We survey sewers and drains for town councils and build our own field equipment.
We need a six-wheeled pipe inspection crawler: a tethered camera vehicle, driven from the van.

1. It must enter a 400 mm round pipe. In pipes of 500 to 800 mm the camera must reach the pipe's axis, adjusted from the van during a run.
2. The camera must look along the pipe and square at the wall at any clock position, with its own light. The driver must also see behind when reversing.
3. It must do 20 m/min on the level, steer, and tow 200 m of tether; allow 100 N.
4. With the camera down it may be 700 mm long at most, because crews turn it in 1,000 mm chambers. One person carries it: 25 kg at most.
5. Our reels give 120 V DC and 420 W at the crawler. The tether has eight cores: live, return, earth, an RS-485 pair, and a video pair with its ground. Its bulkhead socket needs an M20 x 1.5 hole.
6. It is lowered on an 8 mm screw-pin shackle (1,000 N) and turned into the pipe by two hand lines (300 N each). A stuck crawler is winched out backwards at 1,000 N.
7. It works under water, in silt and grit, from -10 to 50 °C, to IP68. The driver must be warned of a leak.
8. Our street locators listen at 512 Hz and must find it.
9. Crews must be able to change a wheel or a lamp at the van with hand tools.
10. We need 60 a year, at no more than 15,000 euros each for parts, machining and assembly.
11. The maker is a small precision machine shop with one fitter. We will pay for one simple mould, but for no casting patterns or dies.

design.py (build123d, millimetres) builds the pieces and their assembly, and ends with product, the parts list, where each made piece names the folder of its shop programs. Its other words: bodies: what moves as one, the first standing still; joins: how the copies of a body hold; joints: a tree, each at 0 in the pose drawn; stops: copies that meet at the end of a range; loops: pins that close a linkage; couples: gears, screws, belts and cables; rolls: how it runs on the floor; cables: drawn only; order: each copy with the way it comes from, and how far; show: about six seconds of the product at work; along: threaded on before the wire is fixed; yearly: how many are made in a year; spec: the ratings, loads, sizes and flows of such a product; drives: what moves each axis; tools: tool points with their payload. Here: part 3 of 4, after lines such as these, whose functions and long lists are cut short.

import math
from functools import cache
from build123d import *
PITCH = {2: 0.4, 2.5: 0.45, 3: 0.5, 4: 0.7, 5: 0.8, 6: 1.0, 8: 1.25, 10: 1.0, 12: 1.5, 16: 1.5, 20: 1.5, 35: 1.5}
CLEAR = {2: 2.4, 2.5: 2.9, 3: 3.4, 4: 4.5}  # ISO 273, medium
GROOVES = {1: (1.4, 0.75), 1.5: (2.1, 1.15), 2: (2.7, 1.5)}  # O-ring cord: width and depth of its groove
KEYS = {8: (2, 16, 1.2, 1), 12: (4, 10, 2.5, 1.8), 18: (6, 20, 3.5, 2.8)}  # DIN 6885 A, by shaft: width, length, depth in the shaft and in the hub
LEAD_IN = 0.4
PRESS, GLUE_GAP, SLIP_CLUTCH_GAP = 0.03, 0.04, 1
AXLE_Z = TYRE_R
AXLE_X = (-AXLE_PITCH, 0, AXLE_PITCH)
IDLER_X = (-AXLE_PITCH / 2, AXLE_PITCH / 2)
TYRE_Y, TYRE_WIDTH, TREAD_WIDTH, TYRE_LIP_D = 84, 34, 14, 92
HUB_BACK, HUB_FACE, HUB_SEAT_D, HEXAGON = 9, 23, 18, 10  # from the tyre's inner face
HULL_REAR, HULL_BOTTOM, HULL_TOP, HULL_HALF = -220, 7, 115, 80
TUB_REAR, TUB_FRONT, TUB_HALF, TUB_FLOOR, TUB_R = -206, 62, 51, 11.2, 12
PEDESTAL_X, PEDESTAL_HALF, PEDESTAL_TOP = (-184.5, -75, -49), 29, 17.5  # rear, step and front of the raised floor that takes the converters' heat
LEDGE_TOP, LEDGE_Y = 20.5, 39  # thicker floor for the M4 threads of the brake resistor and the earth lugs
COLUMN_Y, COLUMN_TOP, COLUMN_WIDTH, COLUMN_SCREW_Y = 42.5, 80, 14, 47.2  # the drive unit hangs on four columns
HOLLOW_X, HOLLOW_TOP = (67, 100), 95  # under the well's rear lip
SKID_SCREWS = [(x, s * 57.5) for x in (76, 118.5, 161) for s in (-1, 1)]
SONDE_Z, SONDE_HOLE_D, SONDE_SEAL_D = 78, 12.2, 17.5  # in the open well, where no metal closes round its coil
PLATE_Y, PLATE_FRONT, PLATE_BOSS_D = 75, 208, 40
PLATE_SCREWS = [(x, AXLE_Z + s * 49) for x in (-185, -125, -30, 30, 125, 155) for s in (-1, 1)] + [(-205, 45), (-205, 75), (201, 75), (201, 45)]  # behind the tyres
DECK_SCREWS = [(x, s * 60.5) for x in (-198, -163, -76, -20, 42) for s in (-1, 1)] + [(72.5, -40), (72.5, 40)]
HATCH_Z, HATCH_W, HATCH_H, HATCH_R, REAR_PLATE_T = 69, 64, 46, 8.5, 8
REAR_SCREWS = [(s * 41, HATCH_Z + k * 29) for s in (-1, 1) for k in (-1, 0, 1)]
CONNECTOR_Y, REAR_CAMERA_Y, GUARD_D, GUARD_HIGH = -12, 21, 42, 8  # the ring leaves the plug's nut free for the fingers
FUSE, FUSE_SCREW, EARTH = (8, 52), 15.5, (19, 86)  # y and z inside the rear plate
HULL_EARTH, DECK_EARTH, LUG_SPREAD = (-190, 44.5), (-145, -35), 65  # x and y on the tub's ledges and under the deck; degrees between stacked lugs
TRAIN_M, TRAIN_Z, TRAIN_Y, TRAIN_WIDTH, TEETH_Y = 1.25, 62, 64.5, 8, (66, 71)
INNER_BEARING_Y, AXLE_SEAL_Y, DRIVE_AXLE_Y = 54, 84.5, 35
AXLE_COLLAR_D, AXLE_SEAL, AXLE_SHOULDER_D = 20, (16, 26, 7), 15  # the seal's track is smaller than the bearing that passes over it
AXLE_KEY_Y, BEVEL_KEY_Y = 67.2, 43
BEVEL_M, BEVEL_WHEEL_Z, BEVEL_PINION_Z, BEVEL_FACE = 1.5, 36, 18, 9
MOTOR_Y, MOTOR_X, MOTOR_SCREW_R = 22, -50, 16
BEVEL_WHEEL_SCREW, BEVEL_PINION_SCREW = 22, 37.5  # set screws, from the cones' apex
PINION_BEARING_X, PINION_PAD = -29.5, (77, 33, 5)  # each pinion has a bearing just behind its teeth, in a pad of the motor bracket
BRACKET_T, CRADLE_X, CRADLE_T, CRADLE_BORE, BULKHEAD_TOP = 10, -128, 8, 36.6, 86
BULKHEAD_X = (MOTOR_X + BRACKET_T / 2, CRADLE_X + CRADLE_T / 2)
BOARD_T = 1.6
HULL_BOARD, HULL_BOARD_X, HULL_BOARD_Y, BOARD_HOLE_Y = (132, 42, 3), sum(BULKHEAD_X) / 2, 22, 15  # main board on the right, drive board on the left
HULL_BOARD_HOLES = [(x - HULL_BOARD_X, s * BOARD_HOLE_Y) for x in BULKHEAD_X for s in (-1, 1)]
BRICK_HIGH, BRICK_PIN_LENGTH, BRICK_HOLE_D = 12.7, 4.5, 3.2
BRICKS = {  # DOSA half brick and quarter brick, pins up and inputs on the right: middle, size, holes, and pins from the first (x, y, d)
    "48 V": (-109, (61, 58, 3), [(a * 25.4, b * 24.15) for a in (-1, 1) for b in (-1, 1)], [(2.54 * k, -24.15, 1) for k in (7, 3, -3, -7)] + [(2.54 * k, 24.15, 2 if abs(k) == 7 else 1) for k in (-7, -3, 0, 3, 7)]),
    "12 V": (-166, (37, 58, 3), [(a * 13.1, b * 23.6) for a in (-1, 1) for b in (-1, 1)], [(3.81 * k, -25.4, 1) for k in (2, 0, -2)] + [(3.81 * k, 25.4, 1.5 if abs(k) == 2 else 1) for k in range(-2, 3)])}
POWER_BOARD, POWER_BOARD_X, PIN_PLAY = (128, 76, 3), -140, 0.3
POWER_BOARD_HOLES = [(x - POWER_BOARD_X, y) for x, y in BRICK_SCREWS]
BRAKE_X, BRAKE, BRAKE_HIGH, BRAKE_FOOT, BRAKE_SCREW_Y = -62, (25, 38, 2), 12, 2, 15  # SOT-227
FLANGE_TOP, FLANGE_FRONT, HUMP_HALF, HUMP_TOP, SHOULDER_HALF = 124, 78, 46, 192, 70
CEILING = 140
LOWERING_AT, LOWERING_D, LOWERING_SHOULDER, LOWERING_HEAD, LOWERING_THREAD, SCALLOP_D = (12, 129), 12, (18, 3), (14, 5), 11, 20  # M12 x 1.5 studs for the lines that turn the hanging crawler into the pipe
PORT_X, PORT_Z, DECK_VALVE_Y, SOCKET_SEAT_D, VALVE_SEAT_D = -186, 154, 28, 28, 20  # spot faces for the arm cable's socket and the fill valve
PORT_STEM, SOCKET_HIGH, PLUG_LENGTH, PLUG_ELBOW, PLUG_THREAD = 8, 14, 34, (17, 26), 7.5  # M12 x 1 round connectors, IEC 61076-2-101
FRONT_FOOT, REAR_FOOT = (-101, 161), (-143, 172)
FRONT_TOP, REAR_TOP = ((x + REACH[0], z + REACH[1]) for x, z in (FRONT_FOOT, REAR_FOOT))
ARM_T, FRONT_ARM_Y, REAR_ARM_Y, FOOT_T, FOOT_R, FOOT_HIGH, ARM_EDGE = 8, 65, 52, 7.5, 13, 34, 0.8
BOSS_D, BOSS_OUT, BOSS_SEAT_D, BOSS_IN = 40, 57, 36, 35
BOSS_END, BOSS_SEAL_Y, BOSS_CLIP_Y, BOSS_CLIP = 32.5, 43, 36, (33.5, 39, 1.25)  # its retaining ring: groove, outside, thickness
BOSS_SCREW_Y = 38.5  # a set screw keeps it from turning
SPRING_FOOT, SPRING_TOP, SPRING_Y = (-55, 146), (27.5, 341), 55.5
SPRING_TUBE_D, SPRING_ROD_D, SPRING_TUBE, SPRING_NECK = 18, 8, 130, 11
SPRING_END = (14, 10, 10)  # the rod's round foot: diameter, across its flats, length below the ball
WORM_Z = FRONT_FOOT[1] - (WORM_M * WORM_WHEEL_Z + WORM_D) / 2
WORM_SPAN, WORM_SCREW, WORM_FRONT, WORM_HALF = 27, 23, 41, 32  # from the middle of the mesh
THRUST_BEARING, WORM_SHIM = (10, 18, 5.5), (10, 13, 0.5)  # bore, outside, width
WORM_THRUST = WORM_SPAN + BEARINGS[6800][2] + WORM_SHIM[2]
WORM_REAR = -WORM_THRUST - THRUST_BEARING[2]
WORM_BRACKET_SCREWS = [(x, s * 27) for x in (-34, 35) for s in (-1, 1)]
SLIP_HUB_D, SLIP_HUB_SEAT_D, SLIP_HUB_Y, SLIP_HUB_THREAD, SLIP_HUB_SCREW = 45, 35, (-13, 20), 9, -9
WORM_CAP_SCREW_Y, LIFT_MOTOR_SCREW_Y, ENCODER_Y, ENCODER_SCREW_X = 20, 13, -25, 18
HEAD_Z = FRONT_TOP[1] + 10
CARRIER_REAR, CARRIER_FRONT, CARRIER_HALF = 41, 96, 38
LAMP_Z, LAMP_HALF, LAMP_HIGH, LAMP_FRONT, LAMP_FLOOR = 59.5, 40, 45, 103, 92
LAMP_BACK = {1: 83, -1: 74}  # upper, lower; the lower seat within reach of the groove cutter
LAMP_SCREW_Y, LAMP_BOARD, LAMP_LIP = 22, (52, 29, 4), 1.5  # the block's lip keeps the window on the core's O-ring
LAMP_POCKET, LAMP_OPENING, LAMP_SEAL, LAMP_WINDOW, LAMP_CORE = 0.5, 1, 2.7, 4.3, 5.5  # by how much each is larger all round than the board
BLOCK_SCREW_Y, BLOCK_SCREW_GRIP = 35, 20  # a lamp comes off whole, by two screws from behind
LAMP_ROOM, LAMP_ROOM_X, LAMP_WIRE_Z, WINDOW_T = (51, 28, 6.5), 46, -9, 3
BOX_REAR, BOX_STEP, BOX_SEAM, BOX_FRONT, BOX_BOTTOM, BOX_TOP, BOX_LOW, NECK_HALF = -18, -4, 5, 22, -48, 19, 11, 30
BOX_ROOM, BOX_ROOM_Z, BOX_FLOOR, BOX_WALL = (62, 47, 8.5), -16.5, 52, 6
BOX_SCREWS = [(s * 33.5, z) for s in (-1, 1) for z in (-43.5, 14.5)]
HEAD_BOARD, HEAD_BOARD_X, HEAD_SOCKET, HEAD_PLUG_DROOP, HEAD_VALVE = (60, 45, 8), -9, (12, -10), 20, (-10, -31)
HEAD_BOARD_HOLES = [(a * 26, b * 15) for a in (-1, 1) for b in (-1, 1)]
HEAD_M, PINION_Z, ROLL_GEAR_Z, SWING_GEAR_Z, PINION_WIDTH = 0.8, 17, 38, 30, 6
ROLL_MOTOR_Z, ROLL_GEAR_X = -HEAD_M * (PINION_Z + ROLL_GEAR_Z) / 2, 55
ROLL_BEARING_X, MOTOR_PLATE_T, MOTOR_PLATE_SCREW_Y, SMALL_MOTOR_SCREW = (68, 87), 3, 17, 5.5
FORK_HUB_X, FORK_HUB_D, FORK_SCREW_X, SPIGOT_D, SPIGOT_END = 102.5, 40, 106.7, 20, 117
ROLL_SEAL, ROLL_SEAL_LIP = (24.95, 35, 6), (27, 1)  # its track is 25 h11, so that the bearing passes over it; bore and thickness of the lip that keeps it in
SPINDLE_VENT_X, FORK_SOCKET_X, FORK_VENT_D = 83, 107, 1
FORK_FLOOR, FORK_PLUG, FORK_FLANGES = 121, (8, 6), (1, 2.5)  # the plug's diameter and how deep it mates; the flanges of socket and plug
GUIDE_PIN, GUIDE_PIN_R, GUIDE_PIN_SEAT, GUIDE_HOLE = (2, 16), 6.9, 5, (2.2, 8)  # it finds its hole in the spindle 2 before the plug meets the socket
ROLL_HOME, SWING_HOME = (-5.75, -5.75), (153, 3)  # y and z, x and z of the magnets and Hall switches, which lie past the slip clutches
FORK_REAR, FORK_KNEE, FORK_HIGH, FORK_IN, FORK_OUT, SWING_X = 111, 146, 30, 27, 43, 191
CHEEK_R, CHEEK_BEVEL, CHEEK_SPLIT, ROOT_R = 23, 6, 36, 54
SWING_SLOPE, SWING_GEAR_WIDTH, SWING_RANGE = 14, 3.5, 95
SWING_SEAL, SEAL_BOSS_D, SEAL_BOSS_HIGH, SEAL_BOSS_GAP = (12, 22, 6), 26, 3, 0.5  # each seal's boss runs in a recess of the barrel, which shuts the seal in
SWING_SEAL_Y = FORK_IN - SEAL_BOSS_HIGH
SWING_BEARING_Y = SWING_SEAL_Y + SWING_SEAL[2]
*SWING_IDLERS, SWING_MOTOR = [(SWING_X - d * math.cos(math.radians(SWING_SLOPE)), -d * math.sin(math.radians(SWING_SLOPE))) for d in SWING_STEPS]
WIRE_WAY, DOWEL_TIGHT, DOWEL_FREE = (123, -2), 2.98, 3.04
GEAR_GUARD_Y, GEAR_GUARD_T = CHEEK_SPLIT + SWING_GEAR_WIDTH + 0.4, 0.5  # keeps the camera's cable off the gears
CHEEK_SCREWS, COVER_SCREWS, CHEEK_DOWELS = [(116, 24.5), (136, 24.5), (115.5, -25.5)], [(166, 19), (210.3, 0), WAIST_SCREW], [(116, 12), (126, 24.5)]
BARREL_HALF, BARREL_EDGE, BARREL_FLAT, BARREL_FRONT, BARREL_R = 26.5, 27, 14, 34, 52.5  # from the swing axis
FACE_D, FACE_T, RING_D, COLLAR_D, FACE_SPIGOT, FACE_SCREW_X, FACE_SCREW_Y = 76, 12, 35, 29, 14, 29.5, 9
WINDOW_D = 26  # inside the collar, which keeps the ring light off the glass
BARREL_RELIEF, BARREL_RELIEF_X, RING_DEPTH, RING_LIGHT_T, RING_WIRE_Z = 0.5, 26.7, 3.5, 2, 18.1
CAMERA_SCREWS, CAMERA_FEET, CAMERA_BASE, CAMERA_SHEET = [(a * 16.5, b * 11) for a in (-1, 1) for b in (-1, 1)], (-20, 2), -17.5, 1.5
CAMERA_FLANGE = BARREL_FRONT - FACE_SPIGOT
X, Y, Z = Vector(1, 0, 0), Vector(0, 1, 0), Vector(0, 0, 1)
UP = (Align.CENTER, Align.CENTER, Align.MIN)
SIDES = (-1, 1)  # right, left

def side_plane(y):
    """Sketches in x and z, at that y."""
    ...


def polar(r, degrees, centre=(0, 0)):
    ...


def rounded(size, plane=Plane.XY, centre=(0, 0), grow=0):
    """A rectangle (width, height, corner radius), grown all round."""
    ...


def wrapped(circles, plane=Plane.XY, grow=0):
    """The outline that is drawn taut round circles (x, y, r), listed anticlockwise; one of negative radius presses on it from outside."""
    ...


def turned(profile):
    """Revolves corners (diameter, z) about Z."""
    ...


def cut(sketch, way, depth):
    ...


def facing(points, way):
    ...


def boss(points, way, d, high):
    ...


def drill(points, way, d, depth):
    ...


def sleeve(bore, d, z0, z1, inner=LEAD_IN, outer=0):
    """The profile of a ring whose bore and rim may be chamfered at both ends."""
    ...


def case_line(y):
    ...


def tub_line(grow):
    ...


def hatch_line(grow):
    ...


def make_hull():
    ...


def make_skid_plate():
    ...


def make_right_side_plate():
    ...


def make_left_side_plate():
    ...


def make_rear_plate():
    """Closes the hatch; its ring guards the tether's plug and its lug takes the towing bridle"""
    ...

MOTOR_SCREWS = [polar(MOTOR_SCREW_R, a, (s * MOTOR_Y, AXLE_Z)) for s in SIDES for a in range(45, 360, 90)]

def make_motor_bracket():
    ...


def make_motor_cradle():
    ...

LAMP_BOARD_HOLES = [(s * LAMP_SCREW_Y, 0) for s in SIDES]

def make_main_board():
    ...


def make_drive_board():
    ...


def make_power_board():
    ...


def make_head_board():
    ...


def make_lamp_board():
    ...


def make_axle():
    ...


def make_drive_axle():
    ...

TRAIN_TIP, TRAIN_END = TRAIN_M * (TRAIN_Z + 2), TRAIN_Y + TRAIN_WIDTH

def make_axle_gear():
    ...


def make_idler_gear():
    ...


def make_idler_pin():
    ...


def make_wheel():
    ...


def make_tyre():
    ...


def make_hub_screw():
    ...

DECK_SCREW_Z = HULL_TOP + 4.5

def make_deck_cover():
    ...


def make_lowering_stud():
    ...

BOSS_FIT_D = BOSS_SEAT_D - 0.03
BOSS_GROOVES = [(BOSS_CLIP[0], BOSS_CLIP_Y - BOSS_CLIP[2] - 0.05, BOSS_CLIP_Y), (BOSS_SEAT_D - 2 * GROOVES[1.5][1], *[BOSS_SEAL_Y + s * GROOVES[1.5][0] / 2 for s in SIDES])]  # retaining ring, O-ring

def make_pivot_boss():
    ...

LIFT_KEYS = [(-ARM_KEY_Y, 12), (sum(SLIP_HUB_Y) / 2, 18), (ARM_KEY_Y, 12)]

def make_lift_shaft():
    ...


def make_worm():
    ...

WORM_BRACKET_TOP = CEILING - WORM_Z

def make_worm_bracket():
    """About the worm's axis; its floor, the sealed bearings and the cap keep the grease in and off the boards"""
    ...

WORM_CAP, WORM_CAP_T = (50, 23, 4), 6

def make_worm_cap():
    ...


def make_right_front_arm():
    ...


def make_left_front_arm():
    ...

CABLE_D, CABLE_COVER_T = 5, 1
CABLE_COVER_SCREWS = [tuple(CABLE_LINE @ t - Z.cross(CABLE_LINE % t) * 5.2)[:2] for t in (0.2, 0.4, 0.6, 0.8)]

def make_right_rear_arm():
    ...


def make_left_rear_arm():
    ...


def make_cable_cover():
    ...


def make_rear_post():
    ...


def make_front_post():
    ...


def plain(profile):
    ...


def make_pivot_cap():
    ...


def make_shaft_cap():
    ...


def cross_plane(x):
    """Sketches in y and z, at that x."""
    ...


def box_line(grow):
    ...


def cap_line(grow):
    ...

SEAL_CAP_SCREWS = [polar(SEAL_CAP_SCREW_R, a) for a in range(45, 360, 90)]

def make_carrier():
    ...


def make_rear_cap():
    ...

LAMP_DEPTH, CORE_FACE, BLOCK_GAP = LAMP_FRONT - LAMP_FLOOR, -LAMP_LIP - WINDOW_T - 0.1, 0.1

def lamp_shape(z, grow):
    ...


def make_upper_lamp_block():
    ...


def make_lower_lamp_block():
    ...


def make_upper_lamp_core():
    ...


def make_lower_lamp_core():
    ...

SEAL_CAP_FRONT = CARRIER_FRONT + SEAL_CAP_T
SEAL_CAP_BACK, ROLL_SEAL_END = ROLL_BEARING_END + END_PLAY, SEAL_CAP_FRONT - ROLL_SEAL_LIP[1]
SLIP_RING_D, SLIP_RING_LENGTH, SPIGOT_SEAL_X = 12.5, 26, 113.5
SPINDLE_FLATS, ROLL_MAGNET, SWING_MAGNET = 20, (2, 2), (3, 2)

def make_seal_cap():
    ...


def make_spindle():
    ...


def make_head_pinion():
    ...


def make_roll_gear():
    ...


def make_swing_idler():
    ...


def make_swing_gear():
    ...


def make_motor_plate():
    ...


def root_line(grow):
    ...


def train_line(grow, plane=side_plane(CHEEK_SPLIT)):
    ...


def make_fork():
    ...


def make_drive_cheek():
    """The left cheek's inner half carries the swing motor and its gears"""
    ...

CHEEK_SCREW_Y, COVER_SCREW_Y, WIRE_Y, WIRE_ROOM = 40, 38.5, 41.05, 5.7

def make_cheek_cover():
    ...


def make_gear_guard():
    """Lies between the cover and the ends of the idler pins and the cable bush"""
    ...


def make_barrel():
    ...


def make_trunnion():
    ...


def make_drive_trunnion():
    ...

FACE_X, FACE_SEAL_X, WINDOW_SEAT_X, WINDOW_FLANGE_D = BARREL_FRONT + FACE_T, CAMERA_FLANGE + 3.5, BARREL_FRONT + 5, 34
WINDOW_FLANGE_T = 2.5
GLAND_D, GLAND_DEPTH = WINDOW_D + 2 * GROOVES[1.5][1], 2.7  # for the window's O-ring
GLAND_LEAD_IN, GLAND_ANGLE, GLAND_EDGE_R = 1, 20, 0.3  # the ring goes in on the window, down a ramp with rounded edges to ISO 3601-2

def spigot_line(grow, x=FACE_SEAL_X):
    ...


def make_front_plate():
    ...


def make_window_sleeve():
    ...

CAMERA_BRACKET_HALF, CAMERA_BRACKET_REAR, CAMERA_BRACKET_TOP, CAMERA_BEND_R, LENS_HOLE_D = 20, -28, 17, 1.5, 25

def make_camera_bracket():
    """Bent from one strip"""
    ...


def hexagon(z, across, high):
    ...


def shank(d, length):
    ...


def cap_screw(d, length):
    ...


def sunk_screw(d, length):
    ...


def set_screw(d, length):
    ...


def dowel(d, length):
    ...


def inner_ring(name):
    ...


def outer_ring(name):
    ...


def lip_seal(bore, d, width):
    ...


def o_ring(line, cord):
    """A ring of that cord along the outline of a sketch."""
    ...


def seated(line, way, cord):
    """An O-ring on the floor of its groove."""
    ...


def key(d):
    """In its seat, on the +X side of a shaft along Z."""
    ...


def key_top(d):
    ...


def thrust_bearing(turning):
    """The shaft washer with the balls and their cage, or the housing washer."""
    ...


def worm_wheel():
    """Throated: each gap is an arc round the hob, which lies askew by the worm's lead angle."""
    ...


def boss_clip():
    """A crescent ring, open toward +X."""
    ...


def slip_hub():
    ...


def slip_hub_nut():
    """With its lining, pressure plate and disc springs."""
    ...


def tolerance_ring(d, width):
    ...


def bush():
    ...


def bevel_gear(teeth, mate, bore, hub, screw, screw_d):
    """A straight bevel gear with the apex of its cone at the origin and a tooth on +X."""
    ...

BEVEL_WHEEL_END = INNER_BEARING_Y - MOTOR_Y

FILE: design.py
BEVEL_WHEEL = (BEVEL_WHEEL_Z, BEVEL_PINION_Z, 12, ((26, BEVEL_WHEEL_END - 4), (16.5, BEVEL_WHEEL_END - 4), (16.5, BEVEL_WHEEL_END)), BEVEL_WHEEL_SCREW, 4)
BEVEL_PINION = (BEVEL_PINION_Z, BEVEL_WHEEL_Z, 8, ((17.5, -PINION_BEARING_X), (15, -PINION_BEARING_X), (15, 40.6), (14.2, 41)), BEVEL_PINION_SCREW, 3)

# gearmotors, their face on z = 0: case (diameter, length), pilot, shaft, screw, its places and depth
DRIVE_MOTOR = (((38, 52), (36, 122), (30, 134)), (22, 2), (8, 28), 3, tuple(polar(MOTOR_SCREW_R, a) for a in range(45, 360, 90)), 6.5)
LIFT_MOTOR = (((32, 44), (28, 84), (24, 94)), (16, 2), (6, 21), 3, ((0, -LIFT_MOTOR_SCREW_Y), (0, LIFT_MOTOR_SCREW_Y)), 7)
HEAD_MOTOR = (((16, 20), (15.6, 37), (14, 43)), (6, 1.5), (3, 12), 2, ((-SMALL_MOTOR_SCREW, 0), (SMALL_MOTOR_SCREW, 0)), 4)


@cache
def motor_case(motor):
    steps, pilot, shaft, screw, spots, depth = motor
    with BuildPart() as case:
        for d, length in steps:
            boss([(0, 0, 0)], -Z, d, length)
        boss([(0, 0, 0)], Z, *pilot)
        drill([(0, 0, pilot[1])], -Z, shaft[0] + 0.1, pilot[1] + 8)
        drill([(x, y, 0) for x, y in spots], -Z, screw, depth)
    return case.part


@cache
def motor_shaft(motor):
    d, length = motor[2]
    with BuildPart() as shaft:
        turned([(0, -7.95), (d, -7.95), (d, length - 0.3), (d - 0.6, length), (0, length)])
        if d in KEYS:
            with Locations((0, 0, length - 2 - KEYS[d][1] / 2)):
                add(key(d))
        else:
            with Locations((d / 2 - 0.5, 0, d + 2)):
                Box(1, d, length, align=(Align.MIN, Align.CENTER, Align.MIN), mode=Mode.SUBTRACT)
    return shaft.part


def motor_threads(motor):
    return [thread(False, motor[3], (x, y, 0), (x, y, -motor[5])) for x, y in motor[4]]


def thread(male, d, start, end, pitch=None):
    return {"male": male, "d": d, "pitch": pitch or PITCH[d], "from": list(start), "to": list(end)}


def converter(name):
    _, size, holes, pins = BRICKS[name]
    with BuildPart() as brick:
        extrude(rounded(size), BRICK_HIGH)
        drill([(x, y, 0) for x, y in holes], Z, BRICK_HOLE_D, BRICK_HIGH)
        for x, y, d in pins:
            boss([(x, y, BRICK_HIGH)], Z, d, BRICK_PIN_LENGTH)
    return brick.part


def brake_resistor():
    with BuildPart() as resistor:
        extrude(rounded(BRAKE), BRAKE_HIGH)
        for s in SIDES:
            cut(rounded((9, 17, 4), Plane.XY.offset(BRAKE_FOOT), (0, s * BRAKE[1] / 2)), Z, BRAKE_HIGH)
            drill([(0, s * BRAKE_SCREW_Y, 0)], Z, 4.3, BRAKE_FOOT)
    return resistor.part


def sonde():
    width, depth = GROOVES[1.5]
    seal = [(SONDE_SEAL_D - width, 0), (SONDE_SEAL_D - width, depth), (SONDE_SEAL_D + width, depth), (SONDE_SEAL_D + width, 0)]
    return plain([(0, -14), (12, -14), (12, 0), *seal, (24, 0), (24, 65), (18, 68), (0, 68)])


def sonde_nut():
    with BuildPart() as nut:
        hexagon(0, 18, 6)
        drill([(0, 0, 0)], Z, 12, 6)
    return nut.part


BALL_D, STUD_REACH, STUD_THREAD = 8, SPRING_Y - HUMP_HALF, 5


@cache
def ball_stud():
    with BuildPart() as stud:
        turned(shank(5, STUD_THREAD) + [(5, STUD_REACH), (0, STUD_REACH)])
        hexagon(0, 8, 3)
        with Locations((0, 0, STUD_REACH)):
            Sphere(BALL_D / 2)
    return stud.part


def ball_socket(way):
    """The hollow in a gas spring's end: the ball's centre at the origin, open to that side."""
    Sphere(BALL_D / 2 + 0.03, mode=Mode.SUBTRACT)
    drill([(0, 0, 0)], way, BALL_D - 0.6, 6)


@cache
def spring_rod():
    d, flats, heel = SPRING_END
    with BuildPart() as rod:
        boss([(0, 0, -heel)], Z, d, heel + SPRING_NECK)
        Box(2 * d, flats, 2 * SPRING_NECK, mode=Mode.INTERSECT)
        ball_socket(Y)
        boss([(0, 0, SPRING_NECK)], Z, 10, 11)
        boss([(0, 0, SPRING_NECK)], Z, SPRING_ROD_D, 130)
    return rod.part


@cache
def spring_tube():
    end = SPRING_NECK + SPRING_TUBE
    with BuildPart() as tube:
        turned([(0, SPRING_NECK), (SPRING_TUBE_D - 3, SPRING_NECK), (SPRING_TUBE_D, SPRING_NECK + 1.5), (SPRING_TUBE_D, end - 1.5), (SPRING_TUBE_D - 3, end), (SPRING_ROD_D + 0.1, end), (SPRING_ROD_D + 0.1, 34), (0, 34)])
        extrude(wrapped([(0, 0, 5.5), (5.5, SPRING_NECK, 0), (-5.5, SPRING_NECK, 0)], Plane.XZ), SPRING_END[1] / 2, both=True)
        ball_socket(Y)
    return tube.part

@cache
def arm_socket():
    floor = SOCKET_HIGH - PLUG_THREAD - 0.5
    with BuildPart() as part:
        turned([(0, -PORT_STEM), (16, -PORT_STEM), (16, SOCKET_HIGH), (12, SOCKET_HIGH), (12, floor), (0, floor)])
        hexagon(0, 19, floor)
    return part.part


PLUG_NUT = [(0, -PLUG_THREAD), (12, -PLUG_THREAD), (12, 0), (15, 0), (15, 9), (12, 9)]


def straight_plug():
    return plain(PLUG_NUT + [(12, PLUG_LENGTH - 11), (7.5, PLUG_LENGTH), (0, PLUG_LENGTH)])


def angled_plug():
    """Its cable leaves toward +X."""
    high, reach = PLUG_ELBOW
    with BuildPart() as part:
        turned(PLUG_NUT + [(12, high + 5.5), (10, high + 6.5), (0, high + 6.5)])
        with facing([(0, 0, high)], X):
            Cone(5.3, 3.75, reach, align=UP)
    return part.part


def connector():
    with BuildPart() as part:
        turned([(0, -14), (20, -14), (20, 0), (27, 0), (27, 3), (22, 3), (22, 14), (17, 14), (17, 4), (0, 4)])
        boss([(*polar(5, a), 4) for a in range(0, 315, 45)] + [(0, 0, 4)], Z, 1.6, 7)
        boss([(*polar(8.5, 315), 4)], Z, 3, 9)  # key
    return part.part


FUSE_HIGH, FUSE_FOOT, LUG_T, LUG_REACH = 11, 2.5, 0.8, 14


def fuse_block():
    with BuildPart() as block:
        extrude(rounded((2 * FUSE_SCREW + 7, 9, 1)), FUSE_FOOT)
        extrude(rounded((25, 9, 1)), FUSE_HIGH)
        drill([(s * FUSE_SCREW, 0, 0) for s in SIDES], Z, CLEAR[2.5], FUSE_FOOT)
    return block.part


@cache
def ring_lug():
    with BuildPart() as lug:
        extrude(wrapped([(0, 0, 4), (LUG_REACH - 2, 0, 2)]), LUG_T)
        boss([(LUG_REACH, 0, 2.2)], -X, 4, 8)
        drill([(0, 0, 0)], Z, 4.3, LUG_T)
    return lug.part


def grommet():
    return plain([(4.7, -1), (10, -1), (10, 0), (8.2, 0), (8.2, MOTOR_PLATE_T), (10, MOTOR_PLATE_T), (10, MOTOR_PLATE_T + 1), (4.7, MOTOR_PLATE_T + 1)])


def rear_camera():
    return plain([(0, -14), (12, -14), (12, 0), (20, 0), (20, 13), (18, 14), (15, 14), (15, 13), (0, 13)])


@cache
def fill_valve():
    with BuildPart() as part:
        turned([(0, -PORT_STEM), (10, -PORT_STEM), (10, 7), (11, 7), (11, 14), (9, 15), (0, 15)])
        hexagon(0, 13, 6)
    return part.part


def pellet(d, length):
    """A magnet or a Hall switch."""
    return plain([(0, 0), (d - 0.3, 0), (d, 0.15), (d, length - 0.15), (d - 0.3, length), (0, length)])


def fork_connector(profile):
    """Its middle way stays empty, and lets the nitrogen through; the guide pin passes its flange."""
    with BuildPart() as half:
        turned(profile)
        drill([(GUIDE_PIN_R, 0, SPIGOT_END)], Z, GUIDE_HOLE[0], FORK_FLOOR - SPIGOT_END)
    return half.part


SOCKET_FACE, PLUG_FACE = SPIGOT_END + FORK_FLANGES[0], FORK_FLOOR - FORK_FLANGES[1]
PLUG_TIP = SOCKET_FACE - FORK_PLUG[1]


def fork_socket():
    floor = PLUG_TIP - (PLUG_FACE - SOCKET_FACE)
    return fork_connector([(FORK_VENT_D, FORK_SOCKET_X), (10 - GLUE_GAP, FORK_SOCKET_X), (10 - GLUE_GAP, SPIGOT_END), (SPIGOT_D - 1, SPIGOT_END), (SPIGOT_D - 1, SOCKET_FACE),
                           (FORK_PLUG[0] + 2 * LEAD_IN, SOCKET_FACE), (FORK_PLUG[0], SOCKET_FACE - LEAD_IN), (FORK_PLUG[0], floor), (FORK_VENT_D, floor)])


def fork_plug():
    return fork_connector([(FORK_VENT_D, PLUG_TIP), (FORK_PLUG[0] - 2 * LEAD_IN, PLUG_TIP), (FORK_PLUG[0], PLUG_TIP + LEAD_IN), (FORK_PLUG[0], PLUG_FACE),
                           (SPIGOT_D - GLUE_GAP, PLUG_FACE), (SPIGOT_D - GLUE_GAP, FORK_FLOOR - LEAD_IN), (SPIGOT_D - 2 * LEAD_IN, FORK_FLOOR), (FORK_VENT_D, FORK_FLOOR)])


@cache
def lamp_window():
    with BuildPart() as window:
        extrude(lamp_shape(0, LAMP_WINDOW), WINDOW_T)
    return window.part


def encoder_head():
    with BuildPart() as part:
        extrude(rounded((2 * ENCODER_SCREW_X + 8, 10, 2)), 2.5)
        extrude(rounded((18, 10, 1)), 5.2)
        drill([(s * ENCODER_SCREW_X, 0, 0) for s in SIDES], Z, CLEAR[3], 3)
    return part.part


def zoom_camera():
    with BuildPart() as part:
        extrude(rounded((32, -2 * CAMERA_BASE, 2), cross_plane(CAMERA_FLANGE - 5)), -51)
        boss([(CAMERA_FLANGE - 5, 0, 0)], X, LENS_HOLE_D - 1, 21)
        drill([(x, 0, CAMERA_BASE) for x in CAMERA_FEET], Z, 2.5, 5.5)
    return part.part


def lens_window():
    return plain([(0, -WINDOW_FLANGE_T), (WINDOW_FLANGE_D, -WINDOW_FLANGE_T), (WINDOW_FLANGE_D, 0), (WINDOW_D, 0), (WINDOW_D, FACE_X - WINDOW_SEAT_X - 0.3), (0, FACE_X - WINDOW_SEAT_X - 0.3)])


# ================================================================ places
def at(origin, z=Z, x=None):
    return Location(Plane(origin, x_dir=x, z_dir=z))


def across(xs, y=0.0, x_dir=Z):
    """On the axle line, right side first, with z outward."""
    return [at((x, s * y, AXLE_Z), s * Y, x_dir) for s in SIDES for x in xs]


def both(spot, y, way=1, x_dir=Z):
    return [at((spot[0], s * y, spot[1]), way * s * Y, x_dir) for s in SIDES]


def arm_place(foot, y):
    return [Location(side_plane(s * y)) * Pos(*foot) for s in SIDES]


HEAD, CAMERA = Pos(0, 0, HEAD_Z), Pos(SWING_X, 0, HEAD_Z)
ON_ROLL = lambda x=0.0, z=0.0, x_dir=Z: HEAD * at((x, 0, z), X, x_dir)
ON_SWING = lambda spot, y, degrees=SWING_SLOPE: HEAD * at((spot[0], y, spot[1]), Y, (math.cos(math.radians(degrees)), 0, math.sin(math.radians(degrees))))
ON_SHAFT = lambda y=0.0: at((FRONT_FOOT[0], y, FRONT_FOOT[1]), Y, Z)
ON_WORM = lambda x=0.0, x_dir=Z: at((FRONT_FOOT[0] + x, 0, WORM_Z), X, x_dir)
WORM_BRACKET_AT = Pos(FRONT_FOOT[0], 0, WORM_Z)
DRIVE_MOTORS = [at((MOTOR_X, s * MOTOR_Y, AXLE_Z), X, Z) for s in SIDES]
BEVEL_PINIONS = [at((0, s * MOTOR_Y, AXLE_Z), -X, Z) for s in SIDES]
HEAD_MOTORS = [ON_ROLL(BOX_FLOOR - MOTOR_PLATE_T, ROLL_MOTOR_Z, Y), ON_SWING(SWING_MOTOR, FORK_IN, 0)]
AXLE_BEARINGS, WHEEL_BEARINGS = across(AXLE_X, INNER_BEARING_Y), across(AXLE_X, PLATE_Y)
PINION_BEARINGS = [place * Pos(0, 0, -PINION_BEARING_X) for place in BEVEL_PINIONS]
WORM_ENDS = lambda x: [at((FRONT_FOOT[0] + s * x, 0, WORM_Z), s * X) for s in SIDES]
WORM_BEARINGS, ROLL_BEARINGS = WORM_ENDS(WORM_SPAN), [ON_ROLL(x) for x in ROLL_BEARING_X]
SWING_BEARINGS = both((SWING_X, HEAD_Z), SWING_BEARING_Y)
REAR_PIVOTS = [REAR_FOOT, REAR_TOP]
PIVOTS = [(spot, REAR_ARM_Y) for spot in REAR_PIVOTS] + [(FRONT_TOP, FRONT_ARM_Y)]
PIVOT_CAPS = [place for spot, y in PIVOTS for place in both(spot, y + ARM_T)]
SPRING_WAY = Vector(SPRING_TOP[0] - SPRING_FOOT[0], 0, SPRING_TOP[1] - SPRING_FOOT[1]).normalized()
LAMPS = {s: HEAD * at((LAMP_FRONT, 0, s * LAMP_Z), X, s * Y) for s in (1, -1)}
REAR_FACE = HULL_REAR - REAR_PLATE_T
HULL_BOARDS = [Pos(HULL_BOARD_X, s * HULL_BOARD_Y, BULKHEAD_TOP) for s in SIDES]
POWER_BOARD_AT = Pos(POWER_BOARD_X, 0, PEDESTAL_TOP + BRICK_HIGH)
HEAD_BOARD_AT = HEAD * at((HEAD_BOARD_X, 0, BOX_ROOM_Z), X, Y)
RIGHT_REAR_ARM = arm_place(REAR_FOOT, REAR_ARM_Y)[0]
FUSE_AT, EARTH_AT = at((HULL_REAR, *FUSE), X, Y), at((HULL_REAR, *EARTH), X, -Y)
EARTH_LUGS = [EARTH_AT, EARTH_AT * Pos(0, 0, LUG_T) * Rot(0, 0, LUG_SPREAD), *[Pos(HULL_EARTH[0], s * HULL_EARTH[1], LEDGE_TOP) for s in SIDES], at((*DECK_EARTH, CEILING), -Z, -X)]
HEAD_PLUG_WAY = (-Y).rotate(Axis.X, HEAD_PLUG_DROOP)
ARM_SOCKETS = [Pos(PORT_X, 0, PORT_Z), HEAD * at((BOX_REAR, *HEAD_SOCKET), -X, HEAD_PLUG_WAY)]
SET_SCREW = 5
ON_FLAT = lambda place, z, r, degrees=0, length=SET_SCREW: place * Rot(0, 0, degrees) * at((r + length, 0, z), X)

if __name__ == "__main__":
    case_seal, lamp_seal = seated(case_line(0), Y, 2), o_ring(lamp_shape(0, LAMP_SEAL), 1.5)
    assembly = Compound(children=[
        Location() * make_hull(),  # Hull-1
        Pos(0, 0, HULL_BOTTOM) * make_skid_plate(),  # Skid plate-1
        *[at((x, y, HULL_BOTTOM), -Z) * sunk_screw(3, 8) for x, y in SKID_SCREWS],  # Skid plate screw
        Location() * make_right_side_plate(),  # Right side plate-1
        Location() * make_left_side_plate(),  # Left side plate-1
        *[Rot(0, 0, a) * Pos(0, -PLATE_Y, 0) * case_seal for a in (0, 180)],  # Side plate seal
        *[at((x, s * HULL_HALF, z), s * Y) * sunk_screw(3, 12) for s in SIDES for x, z in PLATE_SCREWS],  # Side plate screw
        Pos(HULL_REAR, 0, 0) * make_rear_plate(),  # Rear plate-1
        Location() * seated(hatch_line, X, 2),  # Rear plate seal-1
        *[at((REAR_FACE, y, z), -X) * cap_screw(4, 16) for y, z in REAR_SCREWS],  # Rear plate screw
        at((REAR_FACE, CONNECTOR_Y, HATCH_Z), -X) * connector(),  # Tether connector-1
        at((REAR_FACE, REAR_CAMERA_Y, HATCH_Z), -X) * rear_camera(),  # Rear camera-1
        FUSE_AT * fuse_block(),  # Inlet fuse-1
        *[FUSE_AT * Pos(s * FUSE_SCREW, 0, FUSE_FOOT) * cap_screw(2.5, 6) for s in SIDES],  # Inlet fuse screw
        *[place * ring_lug() for place in EARTH_LUGS],  # Earth lug
        *[place * Pos(0, 0, LUG_T) * cap_screw(4, 8) for place in EARTH_LUGS[1:]],  # Earth screw
        Pos(BULKHEAD_X[0], 0, 0) * make_motor_bracket(),  # Motor bracket-1
        Pos(BULKHEAD_X[1], 0, 0) * make_motor_cradle(),  # Motor cradle-1
        *[Pos(x, s * COLUMN_SCREW_Y, BULKHEAD_TOP) * cap_screw(4, 12) for s in SIDES for x in BULKHEAD_X],  # Bulkhead screw
        Pos(BRICKS["48 V"][0], 0, PEDESTAL_TOP) * converter("48 V"),  # Motor supply converter-1
        Pos(BRICKS["12 V"][0], 0, PEDESTAL_TOP) * converter("12 V"),  # Auxiliary converter-1
        POWER_BOARD_AT * make_power_board(),  # Power board-1
        *[POWER_BOARD_AT * Pos(x, y, BOARD_T) * cap_screw(3, 20) for x, y in POWER_BOARD_HOLES],  # Converter screw
        Pos(BRAKE_X, 0, LEDGE_TOP) * brake_resistor(),  # Brake resistor-1
        *[Pos(BRAKE_X, s * BRAKE_SCREW_Y, LEDGE_TOP + BRAKE_FOOT) * cap_screw(4, 8) for s in SIDES],  # Resistor screw
        at((HOLLOW_X[0], 0, SONDE_Z), X) * sonde(),  # Sonde-1
        at((HOLLOW_X[0] + GROOVES[1.5][1] - 0.75, 0, SONDE_Z), X) * Torus(SONDE_SEAL_D / 2, 0.75),  # Sonde O-ring-1
        at((TUB_FRONT, 0, SONDE_Z), -X) * sonde_nut(),  # Sonde nut-1
        HULL_BOARDS[0] * make_main_board(),  # Main board-1
        HULL_BOARDS[1] * make_drive_board(),  # Drive board-1
        *[place * Pos(x, y, BOARD_T) * cap_screw(3, 6) for place in HULL_BOARDS for x, y in HULL_BOARD_HOLES],  # Board screw
        *[place * motor_case(DRIVE_MOTOR) for place in DRIVE_MOTORS],  # Drive gearmotor
        *[place * motor_shaft(DRIVE_MOTOR) for place in DRIVE_MOTORS],  # Drive gearmotor shaft
        *[at((PINION_BEARING_X, y, z), X) * sunk_screw(3, 25) for y, z in MOTOR_SCREWS],  # Drive motor screw
        *[place * bevel_gear(*BEVEL_PINION) for place in BEVEL_PINIONS],  # Bevel pinion
        *[ON_FLAT(place, BEVEL_PINION_SCREW, key_top(8), 0, 4) * set_screw(3, 4) for place in BEVEL_PINIONS],  # Bevel pinion set screw
        *[place * inner_ring(6802) for place in PINION_BEARINGS],  # Pinion bearing inner ring
        *[place * outer_ring(6802) for place in PINION_BEARINGS],  # Pinion bearing outer ring
        *[place * bevel_gear(*BEVEL_WHEEL) for place in across([0], MOTOR_Y)],  # Bevel wheel
        *[ON_FLAT(place, BEVEL_WHEEL_SCREW, key_top(12)) * set_screw(4, SET_SCREW) for place in across([0], MOTOR_Y)],  # Bevel wheel set screw
        *[place * Pos(0, 0, BEVEL_KEY_Y) * key(12) for place in across([0])],  # Bevel key
        *[place * make_drive_axle() for place in across([0])],  # Drive axle
        *[place * make_axle() for place in across(AXLE_X[::2])],  # Axle
        *[place * Pos(0, 0, AXLE_KEY_Y) * key(12) for place in across(AXLE_X)],  # Axle key
        *[place * make_axle_gear() for place in across(AXLE_X)],  # Axle gear
        *[place * inner_ring(6001) for place in AXLE_BEARINGS],  # Axle bearing inner ring
        *[place * outer_ring(6001) for place in AXLE_BEARINGS],  # Axle bearing outer ring
        *[place * inner_ring(6903) for place in WHEEL_BEARINGS],  # Wheel bearing inner ring
        *[place * outer_ring(6903) for place in WHEEL_BEARINGS],  # Wheel bearing outer ring
        *[place * lip_seal(*AXLE_SEAL) for place in across(AXLE_X, AXLE_SEAL_Y)],  # Axle seal
        *[place * make_idler_pin() for place in across(IDLER_X)],  # Idler pin
        *[place * make_idler_gear() for place in across(IDLER_X, x_dir=X)],  # Idler gear
        *[place * inner_ring(6001) for place in across(IDLER_X, TRAIN_Y)],  # Idler bearing inner ring
        *[place * outer_ring(6001) for place in across(IDLER_X, TRAIN_Y)],  # Idler bearing outer ring
        *[place * plain(sleeve(12.1, 18, 0, 2, 0)) for place in across(IDLER_X, TRAIN_END)],  # Idler shim
        *[place * make_wheel() for place in across(AXLE_X, TYRE_Y)],  # Wheel
        *[place * make_tyre() for place in across(AXLE_X, TYRE_Y)],  # Tyre
        *[place * make_hub_screw() for place in across(AXLE_X, TYRE_Y + HUB_FACE)],  # Hub screw
        Location() * make_deck_cover(),  # Deck cover-1
        Location() * seated(tub_line, -Z, 2),  # Deck seal-1
        *[Pos(x, y, DECK_SCREW_Z) * cap_screw(4, 12) for x, y in DECK_SCREWS],  # Deck screw
        *[place * make_lowering_stud() for place in both(LOWERING_AT, HUMP_HALF)],  # Lowering stud
        *[place * fill_valve() for place in (Pos(PORT_X, DECK_VALVE_Y, PORT_Z), HEAD * at((BOX_REAR, *HEAD_VALVE), -X))],  # Fill valve
        *[place * arm_socket() for place in ARM_SOCKETS],  # Arm cable socket
        ARM_SOCKETS[0] * Pos(0, 0, SOCKET_HIGH) * straight_plug(),  # Arm cable straight plug-1
        ARM_SOCKETS[1] * Pos(0, 0, SOCKET_HIGH) * angled_plug(),  # Arm cable angled plug-1
        ON_SHAFT() * make_lift_shaft(),  # Lift shaft-1
        *[ON_SHAFT(y) * key(d) for y, d in LIFT_KEYS[::2]],  # Arm key
        ON_SHAFT(LIFT_KEYS[1][0]) * key(18),  # Slip hub key-1
        ON_SHAFT() * slip_hub(),  # Slip hub-1
        ON_SHAFT() * slip_hub_nut(),  # Slip hub nut-1
        ON_SHAFT() * worm_wheel(),  # Worm wheel-1
        ON_FLAT(ON_SHAFT(), SLIP_HUB_SCREW, 9, 180) * set_screw(4, SET_SCREW),  # Slip hub set screw-1
        ON_SHAFT(ENCODER_Y) * plain(sleeve(18 + GLUE_GAP, 30, -3, 3, 0)),  # Lift encoder ring-1
        Pos(FRONT_FOOT[0], ENCODER_Y, CEILING) * encoder_head(),  # Lift encoder head-1
        *[Pos(FRONT_FOOT[0] + s * ENCODER_SCREW_X, ENCODER_Y, CEILING + 2.5) * cap_screw(3, 8) for s in SIDES],  # Encoder screw
        *[place * make_pivot_boss() for place in both(FRONT_FOOT, 0)],  # Pivot boss
        *[place * Torus((BOSS_GROOVES[1][0] + 1.5) / 2, 0.75) for place in both(FRONT_FOOT, BOSS_SEAL_Y)],  # Pivot boss O-ring
        *[place * boss_clip() for place in both(FRONT_FOOT, BOSS_CLIP_Y)],  # Pivot boss retaining ring
        *[ON_FLAT(place, BOSS_SCREW_Y, BOSS_FIT_D / 2, 180, 4) * set_screw(3, 4) for place in both(FRONT_FOOT, 0)],  # Pivot boss set screw
        *[place * inner_ring(6902) for place in both(FRONT_FOOT, BOSS_IN)],  # Lift bearing inner ring
        *[place * outer_ring(6902) for place in both(FRONT_FOOT, BOSS_IN)],  # Lift bearing outer ring
        *[place * lip_seal(15, 26, 7) for place in both(FRONT_FOOT, BOSS_OUT - 7)],  # Lift shaft seal
        WORM_BRACKET_AT * make_worm_bracket(),  # Worm bracket-1
        *[WORM_BRACKET_AT * at((x, y, -WORM_BRACKET_TOP), -Z) * cap_screw(4, 30) for x, y in WORM_BRACKET_SCREWS],  # Worm bracket screw
        ON_WORM() * make_worm(),  # Worm-1
        ON_FLAT(ON_WORM(), WORM_SCREW, 2.5, 0, 4) * set_screw(3, 4),  # Worm set screw-1
        *[place * inner_ring(6800) for place in WORM_BEARINGS],  # Worm bearing inner ring
        *[place * outer_ring(6800) for place in WORM_BEARINGS],  # Worm bearing outer ring
        *[place * plain(sleeve(WORM_SHIM[0] + 0.1, WORM_SHIM[1], -WORM_SHIM[2], 0, 0)) for place in WORM_ENDS(WORM_THRUST)],  # Worm shim
        *[place * thrust_bearing(True) for place in WORM_ENDS(WORM_THRUST)],  # Thrust bearing shaft washer
        *[place * thrust_bearing(False) for place in WORM_ENDS(WORM_THRUST)],  # Thrust bearing housing washer
        ON_WORM(WORM_REAR - WORM_CAP_T, Y) * make_worm_cap(),  # Worm cap-1
        *[WORM_BRACKET_AT * at((WORM_REAR - WORM_CAP_T, s * WORM_CAP_SCREW_Y, 0), -X) * cap_screw(3, 12) for s in SIDES],  # Worm cap screw
        WORM_BRACKET_AT * at((WORM_FRONT, 0, 0), -X, Z) * motor_case(LIFT_MOTOR),  # Lift gearmotor-1
        WORM_BRACKET_AT * at((WORM_FRONT, 0, 0), -X, Z) * motor_shaft(LIFT_MOTOR),  # Lift gearmotor shaft-1
        *[WORM_BRACKET_AT * at((WORM_SPAN, s * LIFT_MOTOR_SCREW_Y, 0), -X) * cap_screw(3, 20) for s in SIDES],  # Lift motor screw
        arm_place(FRONT_FOOT, FRONT_ARM_Y)[0] * make_right_front_arm(),  # Right front arm-1
        arm_place(FRONT_FOOT, FRONT_ARM_Y)[1] * make_left_front_arm(),  # Left front arm-1
        *[place * make_shaft_cap() for place in both(FRONT_FOOT, FRONT_ARM_Y + ARM_T)],  # Shaft cap
        *[place * sunk_screw(4, 12) for place in both(FRONT_FOOT, FRONT_ARM_Y + ARM_T)],  # Shaft cap screw
        RIGHT_REAR_ARM * make_right_rear_arm(),  # Right rear arm-1
        arm_place(REAR_FOOT, REAR_ARM_Y)[1] * make_left_rear_arm(),  # Left rear arm-1
        RIGHT_REAR_ARM * Pos(0, 0, -CABLE_COVER_T) * make_cable_cover(),  # Cable cover-1
        *[RIGHT_REAR_ARM * at((x, y, -CABLE_COVER_T), -Z) * cap_screw(2, 5) for x, y in CABLE_COVER_SCREWS],  # Cable cover screw
        *[place * make_rear_post() for spot in REAR_PIVOTS for place in both(spot, CARRIER_HALF)],  # Rear post
        *[place * make_front_post() for place in both(FRONT_TOP, CARRIER_HALF)],  # Front post
        *[place * bush() for spot, y in PIVOTS for place in both(spot, y)],  # Pivot bush
        *[place * make_pivot_cap() for place in PIVOT_CAPS],  # Pivot cap
        *[place * sunk_screw(3, 10) for place in PIVOT_CAPS],  # Pivot cap screw
        *[place * ball_stud() for place in both(SPRING_FOOT, HUMP_HALF) + both(SPRING_TOP, FRONT_ARM_Y, -1)],  # Ball stud
        *[at((SPRING_FOOT[0], s * SPRING_Y, SPRING_FOOT[1]), SPRING_WAY, (-s * Y).cross(SPRING_WAY)) * spring_rod() for s in SIDES],  # Gas spring rod
        *[at((SPRING_TOP[0], s * SPRING_Y, SPRING_TOP[1]), -SPRING_WAY, (-s * Y).cross(SPRING_WAY)) * spring_tube() for s in SIDES],  # Gas spring cylinder
        HEAD * make_carrier(),  # Carrier-1
        HEAD * make_rear_cap(),  # Rear cap-1
        HEAD * seated(box_line, X, 1.5),  # Rear cap seal-1
        *[HEAD * at((BOX_STEP, y, z), -X) * cap_screw(3, 16) for y, z in BOX_SCREWS],  # Rear cap screw
        HEAD_BOARD_AT * make_head_board(),  # Head board-1
        *[HEAD_BOARD_AT * Pos(x, y, BOARD_T) * cap_screw(2.5, 6) for x, y in HEAD_BOARD_HOLES],  # Head board screw
        LAMPS[1] * make_upper_lamp_block(),  # Upper lamp block-1
        LAMPS[-1] * make_lower_lamp_block(),  # Lower lamp block-1
        LAMPS[1] * make_upper_lamp_core(),  # Upper lamp core-1
        LAMPS[-1] * make_lower_lamp_core(),  # Lower lamp core-1
        *[place * Pos(0, 0, LAMP_BACK[s] - LAMP_FRONT - GROOVES[1.5][1] + 0.75) * lamp_seal for s, place in LAMPS.items()],  # Lamp seal
        *[place * Pos(0, 0, -LAMP_DEPTH) * make_lamp_board() for place in LAMPS.values()],  # Lamp board
        *[place * Pos(x, y, BOARD_T - LAMP_DEPTH) * cap_screw(3, 6) for place in LAMPS.values() for x, y in LAMP_BOARD_HOLES],  # Lamp board screw
        *[HEAD * at((LAMP_BACK[s] - BLOCK_SCREW_GRIP, k * BLOCK_SCREW_Y, s * LAMP_Z), -X) * cap_screw(3, 25) for s in LAMPS for k in SIDES],  # Lamp block screw
        *[place * Pos(0, 0, CORE_FACE - GROOVES[1.5][1] + 0.75) * lamp_seal for place in LAMPS.values()],  # Lamp window seal
        *[place * Pos(0, 0, -LAMP_LIP - WINDOW_T) * lamp_window() for place in LAMPS.values()],  # Lamp window
        ON_ROLL() * make_spindle(),  # Spindle-1
        *[place * inner_ring(6805) for place in ROLL_BEARINGS],  # Roll bearing inner ring
        *[place * outer_ring(6805) for place in ROLL_BEARINGS],  # Roll bearing outer ring
        ON_ROLL() * make_seal_cap(),  # Seal cap-1
        HEAD * seated(cap_line, -X, 1.5),  # Seal cap O-ring-1
        *[ON_ROLL(SEAL_CAP_FRONT) * Pos(x, y, 0) * sunk_screw(3, 12) for x, y in SEAL_CAP_SCREWS],  # Seal cap screw
        ON_ROLL(ROLL_SEAL_END - ROLL_SEAL[2]) * lip_seal(*ROLL_SEAL),  # Roll seal-1
        ON_ROLL(SPIGOT_SEAL_X) * Torus((SPIGOT_D - 2.3 + 1.5) / 2, 0.75),  # Spindle O-ring-1
        ON_ROLL(ROLL_GEAR_X, 0, Y) * make_roll_gear(),  # Roll gear-1
        ON_ROLL(ROLL_GEAR_X + 0.5) * tolerance_ring(20, 5),  # Roll slip clutch-1
        ON_ROLL(ROLL_GEAR_X) * plain([(5.1, 0), (SLIP_RING_D, 0), (SLIP_RING_D, SLIP_RING_LENGTH), (0, SLIP_RING_LENGTH), (0, 8), (5.1, 8)]),  # Slip ring rotor-1
        ON_ROLL(ROLL_GEAR_X) * plain([(0, -8), (5, -8), (5, 7.95), (0, 7.95)]),  # Slip ring stator-1

        ON_ROLL(BOX_FLOOR - MOTOR_PLATE_T, 0, Y) * make_motor_plate(),  # Motor plate-1
        ON_ROLL(BOX_FLOOR - MOTOR_PLATE_T) * grommet(),  # Slip ring grommet-1
        HEAD * at((ROLL_GEAR_X, *ROLL_HOME), X) * pellet(*ROLL_MAGNET),  # Roll magnet-1
        HEAD * at((ROLL_GEAR_X - 1, *ROLL_HOME), -X) * pellet(4, 15),  # Roll home sensor-1
        *[HEAD * at((BOX_FLOOR - MOTOR_PLATE_T, s * MOTOR_PLATE_SCREW_Y, ROLL_MOTOR_Z), -X) * cap_screw(3, 8) for s in SIDES],  # Motor plate screw
        *[place * motor_case(HEAD_MOTOR) for place in HEAD_MOTORS],  # Head gearmotor
        *[place * motor_shaft(HEAD_MOTOR) for place in (ON_ROLL(BOX_FLOOR - MOTOR_PLATE_T, ROLL_MOTOR_Z), ON_SWING(SWING_MOTOR, FORK_IN))],  # Head gearmotor shaft
        *[place * Pos(x, y, MOTOR_PLATE_T) * cap_screw(2, 6) for place in HEAD_MOTORS for x, y in HEAD_MOTOR[4]],  # Head motor screw
        ON_ROLL(ROLL_GEAR_X, ROLL_MOTOR_Z) * make_head_pinion(),  # Head pinion-1
        ON_SWING(SWING_MOTOR, CHEEK_SPLIT + 0.2 + SWING_GEAR_WIDTH - PINION_WIDTH) * make_head_pinion(),  # Head pinion-2
        HEAD * make_fork(),  # Fork-1
        *[ON_FLAT(ON_ROLL(), FORK_SCREW_X, SPINDLE_FLATS / 2, a) * set_screw(4, SET_SCREW) for a in (0, 180)],  # Fork set screw
        HEAD * make_drive_cheek(),  # Drive cheek-1
        HEAD * seated(root_line, -Y, 1),  # Drive cheek seal-1
        *[ON_SWING(spot, FORK_IN - 5) * dowel(3, 12) for spot in CHEEK_DOWELS],  # Cheek dowel
        ON_SWING(WIRE_WAY, FORK_IN) * plain(sleeve(5, 7 - GLUE_GAP, 0, GEAR_GUARD_Y - FORK_IN, 0.4)),  # Cheek cable bush-1
        ON_ROLL() * plain(sleeve(8, 10 - GLUE_GAP, SPINDLE_VENT_X + 2, FORK_SOCKET_X, 0.4)),  # Spindle cable bush-1
        ON_ROLL() * fork_socket(),  # Fork socket-1
        ON_ROLL() * fork_plug(),  # Fork plug-1
        ON_ROLL(FORK_FLOOR + GUIDE_PIN_SEAT - GUIDE_PIN[1], GUIDE_PIN_R) * dowel(*GUIDE_PIN),  # Fork guide pin-1
        HEAD * Location(side_plane(GEAR_GUARD_Y + GEAR_GUARD_T)) * make_gear_guard(),  # Gear guard-1
        ON_SWING(SWING_HOME, FORK_IN + 1) * pellet(4, 7),  # Swing home sensor-1
        ON_SWING(SWING_HOME, BARREL_HALF - SWING_MAGNET[1]) * pellet(*SWING_MAGNET),  # Swing magnet-1
        HEAD * make_cheek_cover(),  # Cheek cover-1
        HEAD * seated(train_line, -Y, 1),  # Cheek cover seal-1
        *[ON_SWING(spot, CHEEK_SCREW_Y) * cap_screw(2.5, 20) for spot in CHEEK_SCREWS],  # Cheek screw
        *[ON_SWING(spot, COVER_SCREW_Y) * cap_screw(2.5, 10) for spot in COVER_SCREWS],  # Cheek cover screw
        *[ON_SWING(spot, GEAR_GUARD_Y - 10) * dowel(4, 10) for spot in SWING_IDLERS],  # Swing idler pin
        *[ON_SWING(spot, CHEEK_SPLIT + 0.2, SWING_SLOPE + k * 180 / SWING_GEAR_Z) * make_swing_idler() for k, spot in enumerate(SWING_IDLERS)],  # Swing idler
        ON_SWING((SWING_X, 0), CHEEK_SPLIT + 0.2, SWING_SLOPE + 180 / SWING_GEAR_Z) * make_swing_gear(),  # Swing gear-1
        ON_SWING((SWING_X, 0), CHEEK_SPLIT + 0.3) * tolerance_ring(10, 3),  # Swing slip clutch-1
        *[place * inner_ring(6800) for place in SWING_BEARINGS],  # Swing bearing inner ring
        *[place * outer_ring(6800) for place in SWING_BEARINGS],  # Swing bearing outer ring
        *[place * lip_seal(*SWING_SEAL) for place in both((SWING_X, HEAD_Z), SWING_SEAL_Y)],  # Swing seal
        CAMERA * make_barrel(),  # Barrel-1
        CAMERA * at((0, 0, 0), -Y) * make_trunnion(),  # Trunnion-1
        CAMERA * at((0, 0, 0), Y, X) * make_drive_trunnion(),  # Drive trunnion-1
        CAMERA * make_front_plate(),  # Front plate-1
        CAMERA * o_ring(spigot_line(0.75 - GROOVES[1.5][1]), 1.5),  # Front plate seal-1
        *[CAMERA * at((FACE_SCREW_X, k * FACE_SCREW_Y, s * FORK_HIGH), s * Z) * sunk_screw(3, 10) for s in SIDES for k in SIDES],  # Front plate screw
        CAMERA * at((WINDOW_SEAT_X, 0, 0), X) * lens_window(),  # Lens window-1
        CAMERA * at((WINDOW_SEAT_X + (GLAND_LEAD_IN + GLAND_DEPTH) / 2, 0, 0), X) * Torus((WINDOW_D + 1.5) / 2, 0.75),  # Lens window seal-1
        CAMERA * at((0, 0, 0), X) * make_window_sleeve(),  # Window sleeve-1
        CAMERA * at((FACE_X - RING_DEPTH, 0, 0), X) * plain(sleeve(COLLAR_D + 0.4, RING_D - 0.2, 0, RING_LIGHT_T, 0)),  # Ring light-1
        CAMERA * make_camera_bracket(),  # Camera bracket-1
        *[CAMERA * at((CAMERA_FLANGE - CAMERA_SHEET, y, z), -X) * cap_screw(2.5, 6) for y, z in CAMERA_SCREWS],  # Camera bracket screw
        CAMERA * zoom_camera(),  # Zoom camera-1
        *[CAMERA * at((x, 0, CAMERA_BASE - CAMERA_SHEET), -Z) * cap_screw(2.5, 6) for x in CAMERA_FEET],  # Camera screw
    ])


# ================================================================ product
def copies(name, *numbers):
    return [f"{name}-{k}" for k in numbers]


def count(name, n):
    return copies(name, *range(1, n + 1))


def rings(name, *numbers):
    return [copy for k in numbers for copy in (f"{name} inner ring-{k}", f"{name} outer ring-{k}")]


def put(names, way=None, travel=40, **more):
    names = [names] if isinstance(names, str) else names
    return {"put": names, **({"from": list(way), "travel": travel} if way else {}), **more}


def group(name, *steps):
    return {"group": name, "steps": list(steps)}


def hinge(name, on, moves, spot, axis, **more):
    return {"name": name, "type": "hinge", "on": on, "moves": moves, "at": list(spot), "axis": list(axis), **more}


def couple(follows, drive, ratio, follower, driver):
    return {"follows": follows, "drive": drive, "ratio": ratio, "between": [follower, driver]}


def xyz(spot, y=0.0, lift=0.0):
    return [spot[0], y, spot[1] + lift]


ALUMINIUM, SHEET, STAINLESS, GEAR_STEEL, BRASS = "aluminium 6061-T6", "aluminium 5052-H32", "stainless steel 303", "case-hardening steel 16MnCr5", "brass C360"
CHAMPAGNE, BLACK, DARK = "#c9b999 anodised aluminium", "#141416 anodised aluminium", "#4a4a4d anodised aluminium"
MADE = [
    (ALUMINIUM, CHAMPAGNE, ["Hull", "Right side plate", "Left side plate", "Rear plate", "Deck cover", "Pivot boss", "Carrier", "Rear cap", "Upper lamp block", "Lower lamp block", "Seal cap", "Fork", "Drive cheek", "Cheek cover", "Barrel"]),
    (ALUMINIUM, "aluminium", ["Motor bracket", "Motor cradle", "Worm bracket", "Worm cap", "Upper lamp core", "Lower lamp core"]),
    (ALUMINIUM, DARK, ["Wheel"]),
    (ALUMINIUM, "chrome", ["Front plate"]),
    ("aluminium 7075-T6", BLACK, ["Right front arm", "Left front arm", "Right rear arm", "Left rear arm"]),
    (STAINLESS, "blackened steel", ["Pivot cap", "Shaft cap"]),
    (SHEET, BLACK, ["Cable cover"]),
    (SHEET, CHAMPAGNE, ["Skid plate"]),
    (SHEET, "aluminium", ["Motor plate", "Camera bracket"]),
    (STAINLESS, "stainless steel", ["Idler pin", "Hub screw", "Lowering stud", "Lift shaft", "Spindle", "Trunnion", "Drive trunnion"]),
    ("stainless steel 420", "stainless steel", ["Axle", "Drive axle", "Rear post", "Front post"]),
    (GEAR_STEEL, "steel", ["Axle gear", "Idler gear"]),
    ("alloy steel 42CrMo4", "steel", ["Worm"]),
    (BRASS, "brass", ["Head pinion", "Roll gear", "Swing idler", "Swing gear"]),
    ("rubber NBR", "black rubber", ["Tyre"]),
    ("acetal (POM)", "black plastic", ["Gear guard", "Window sleeve"]),
    ("FR4", "green plastic", ["Main board", "Drive board", "Power board", "Head board"]),
    ("FR4", "white plastic", ["Lamp board"]),
]
SCREWS = {
    "ISO10642 M3x8": ["Skid plate screw"], "ISO10642 M3x10": ["Pivot cap screw", "Front plate screw"], "ISO10642 M3x12": ["Side plate screw", "Seal cap screw"],
    "ISO10642 M3x25": ["Drive motor screw"], "ISO10642 M4x12": ["Shaft cap screw"], "ISO4035 M12x1.5": ["Sonde nut"],
    "ISO4762 M2x5": ["Cable cover screw"], "ISO4762 M2x6": ["Head motor screw"], "ISO4762 M2.5x6": ["Head board screw", "Camera bracket screw", "Camera screw", "Inlet fuse screw"], "ISO4762 M2.5x10": ["Cheek cover screw"],
    "ISO4762 M2.5x20": ["Cheek screw"], "ISO4762 M3x6": ["Board screw", "Lamp board screw"], "ISO4762 M3x8": ["Encoder screw", "Motor plate screw"], "ISO4762 M3x12": ["Worm cap screw"],
    "ISO4762 M3x16": ["Rear cap screw"], "ISO4762 M3x20": ["Lift motor screw", "Converter screw"], "ISO4762 M3x25": ["Lamp block screw"], "ISO4762 M4x8": ["Earth screw", "Resistor screw"], "ISO4762 M4x12": ["Deck screw", "Bulkhead screw"],
    "ISO4762 M4x16": ["Rear plate screw"], "ISO4762 M4x30": ["Worm bracket screw"], "ISO2338 2x16": ["Fork guide pin"], "ISO2338 3x12": ["Cheek dowel"], "ISO2338 4x10": ["Swing idler pin"],
    "ISO4026 M3x4": ["Worm set screw", "Bevel pinion set screw", "Pivot boss set screw"], "ISO4026 M4x5": ["Bevel wheel set screw", "Slip hub set screw", "Fork set screw"],
}
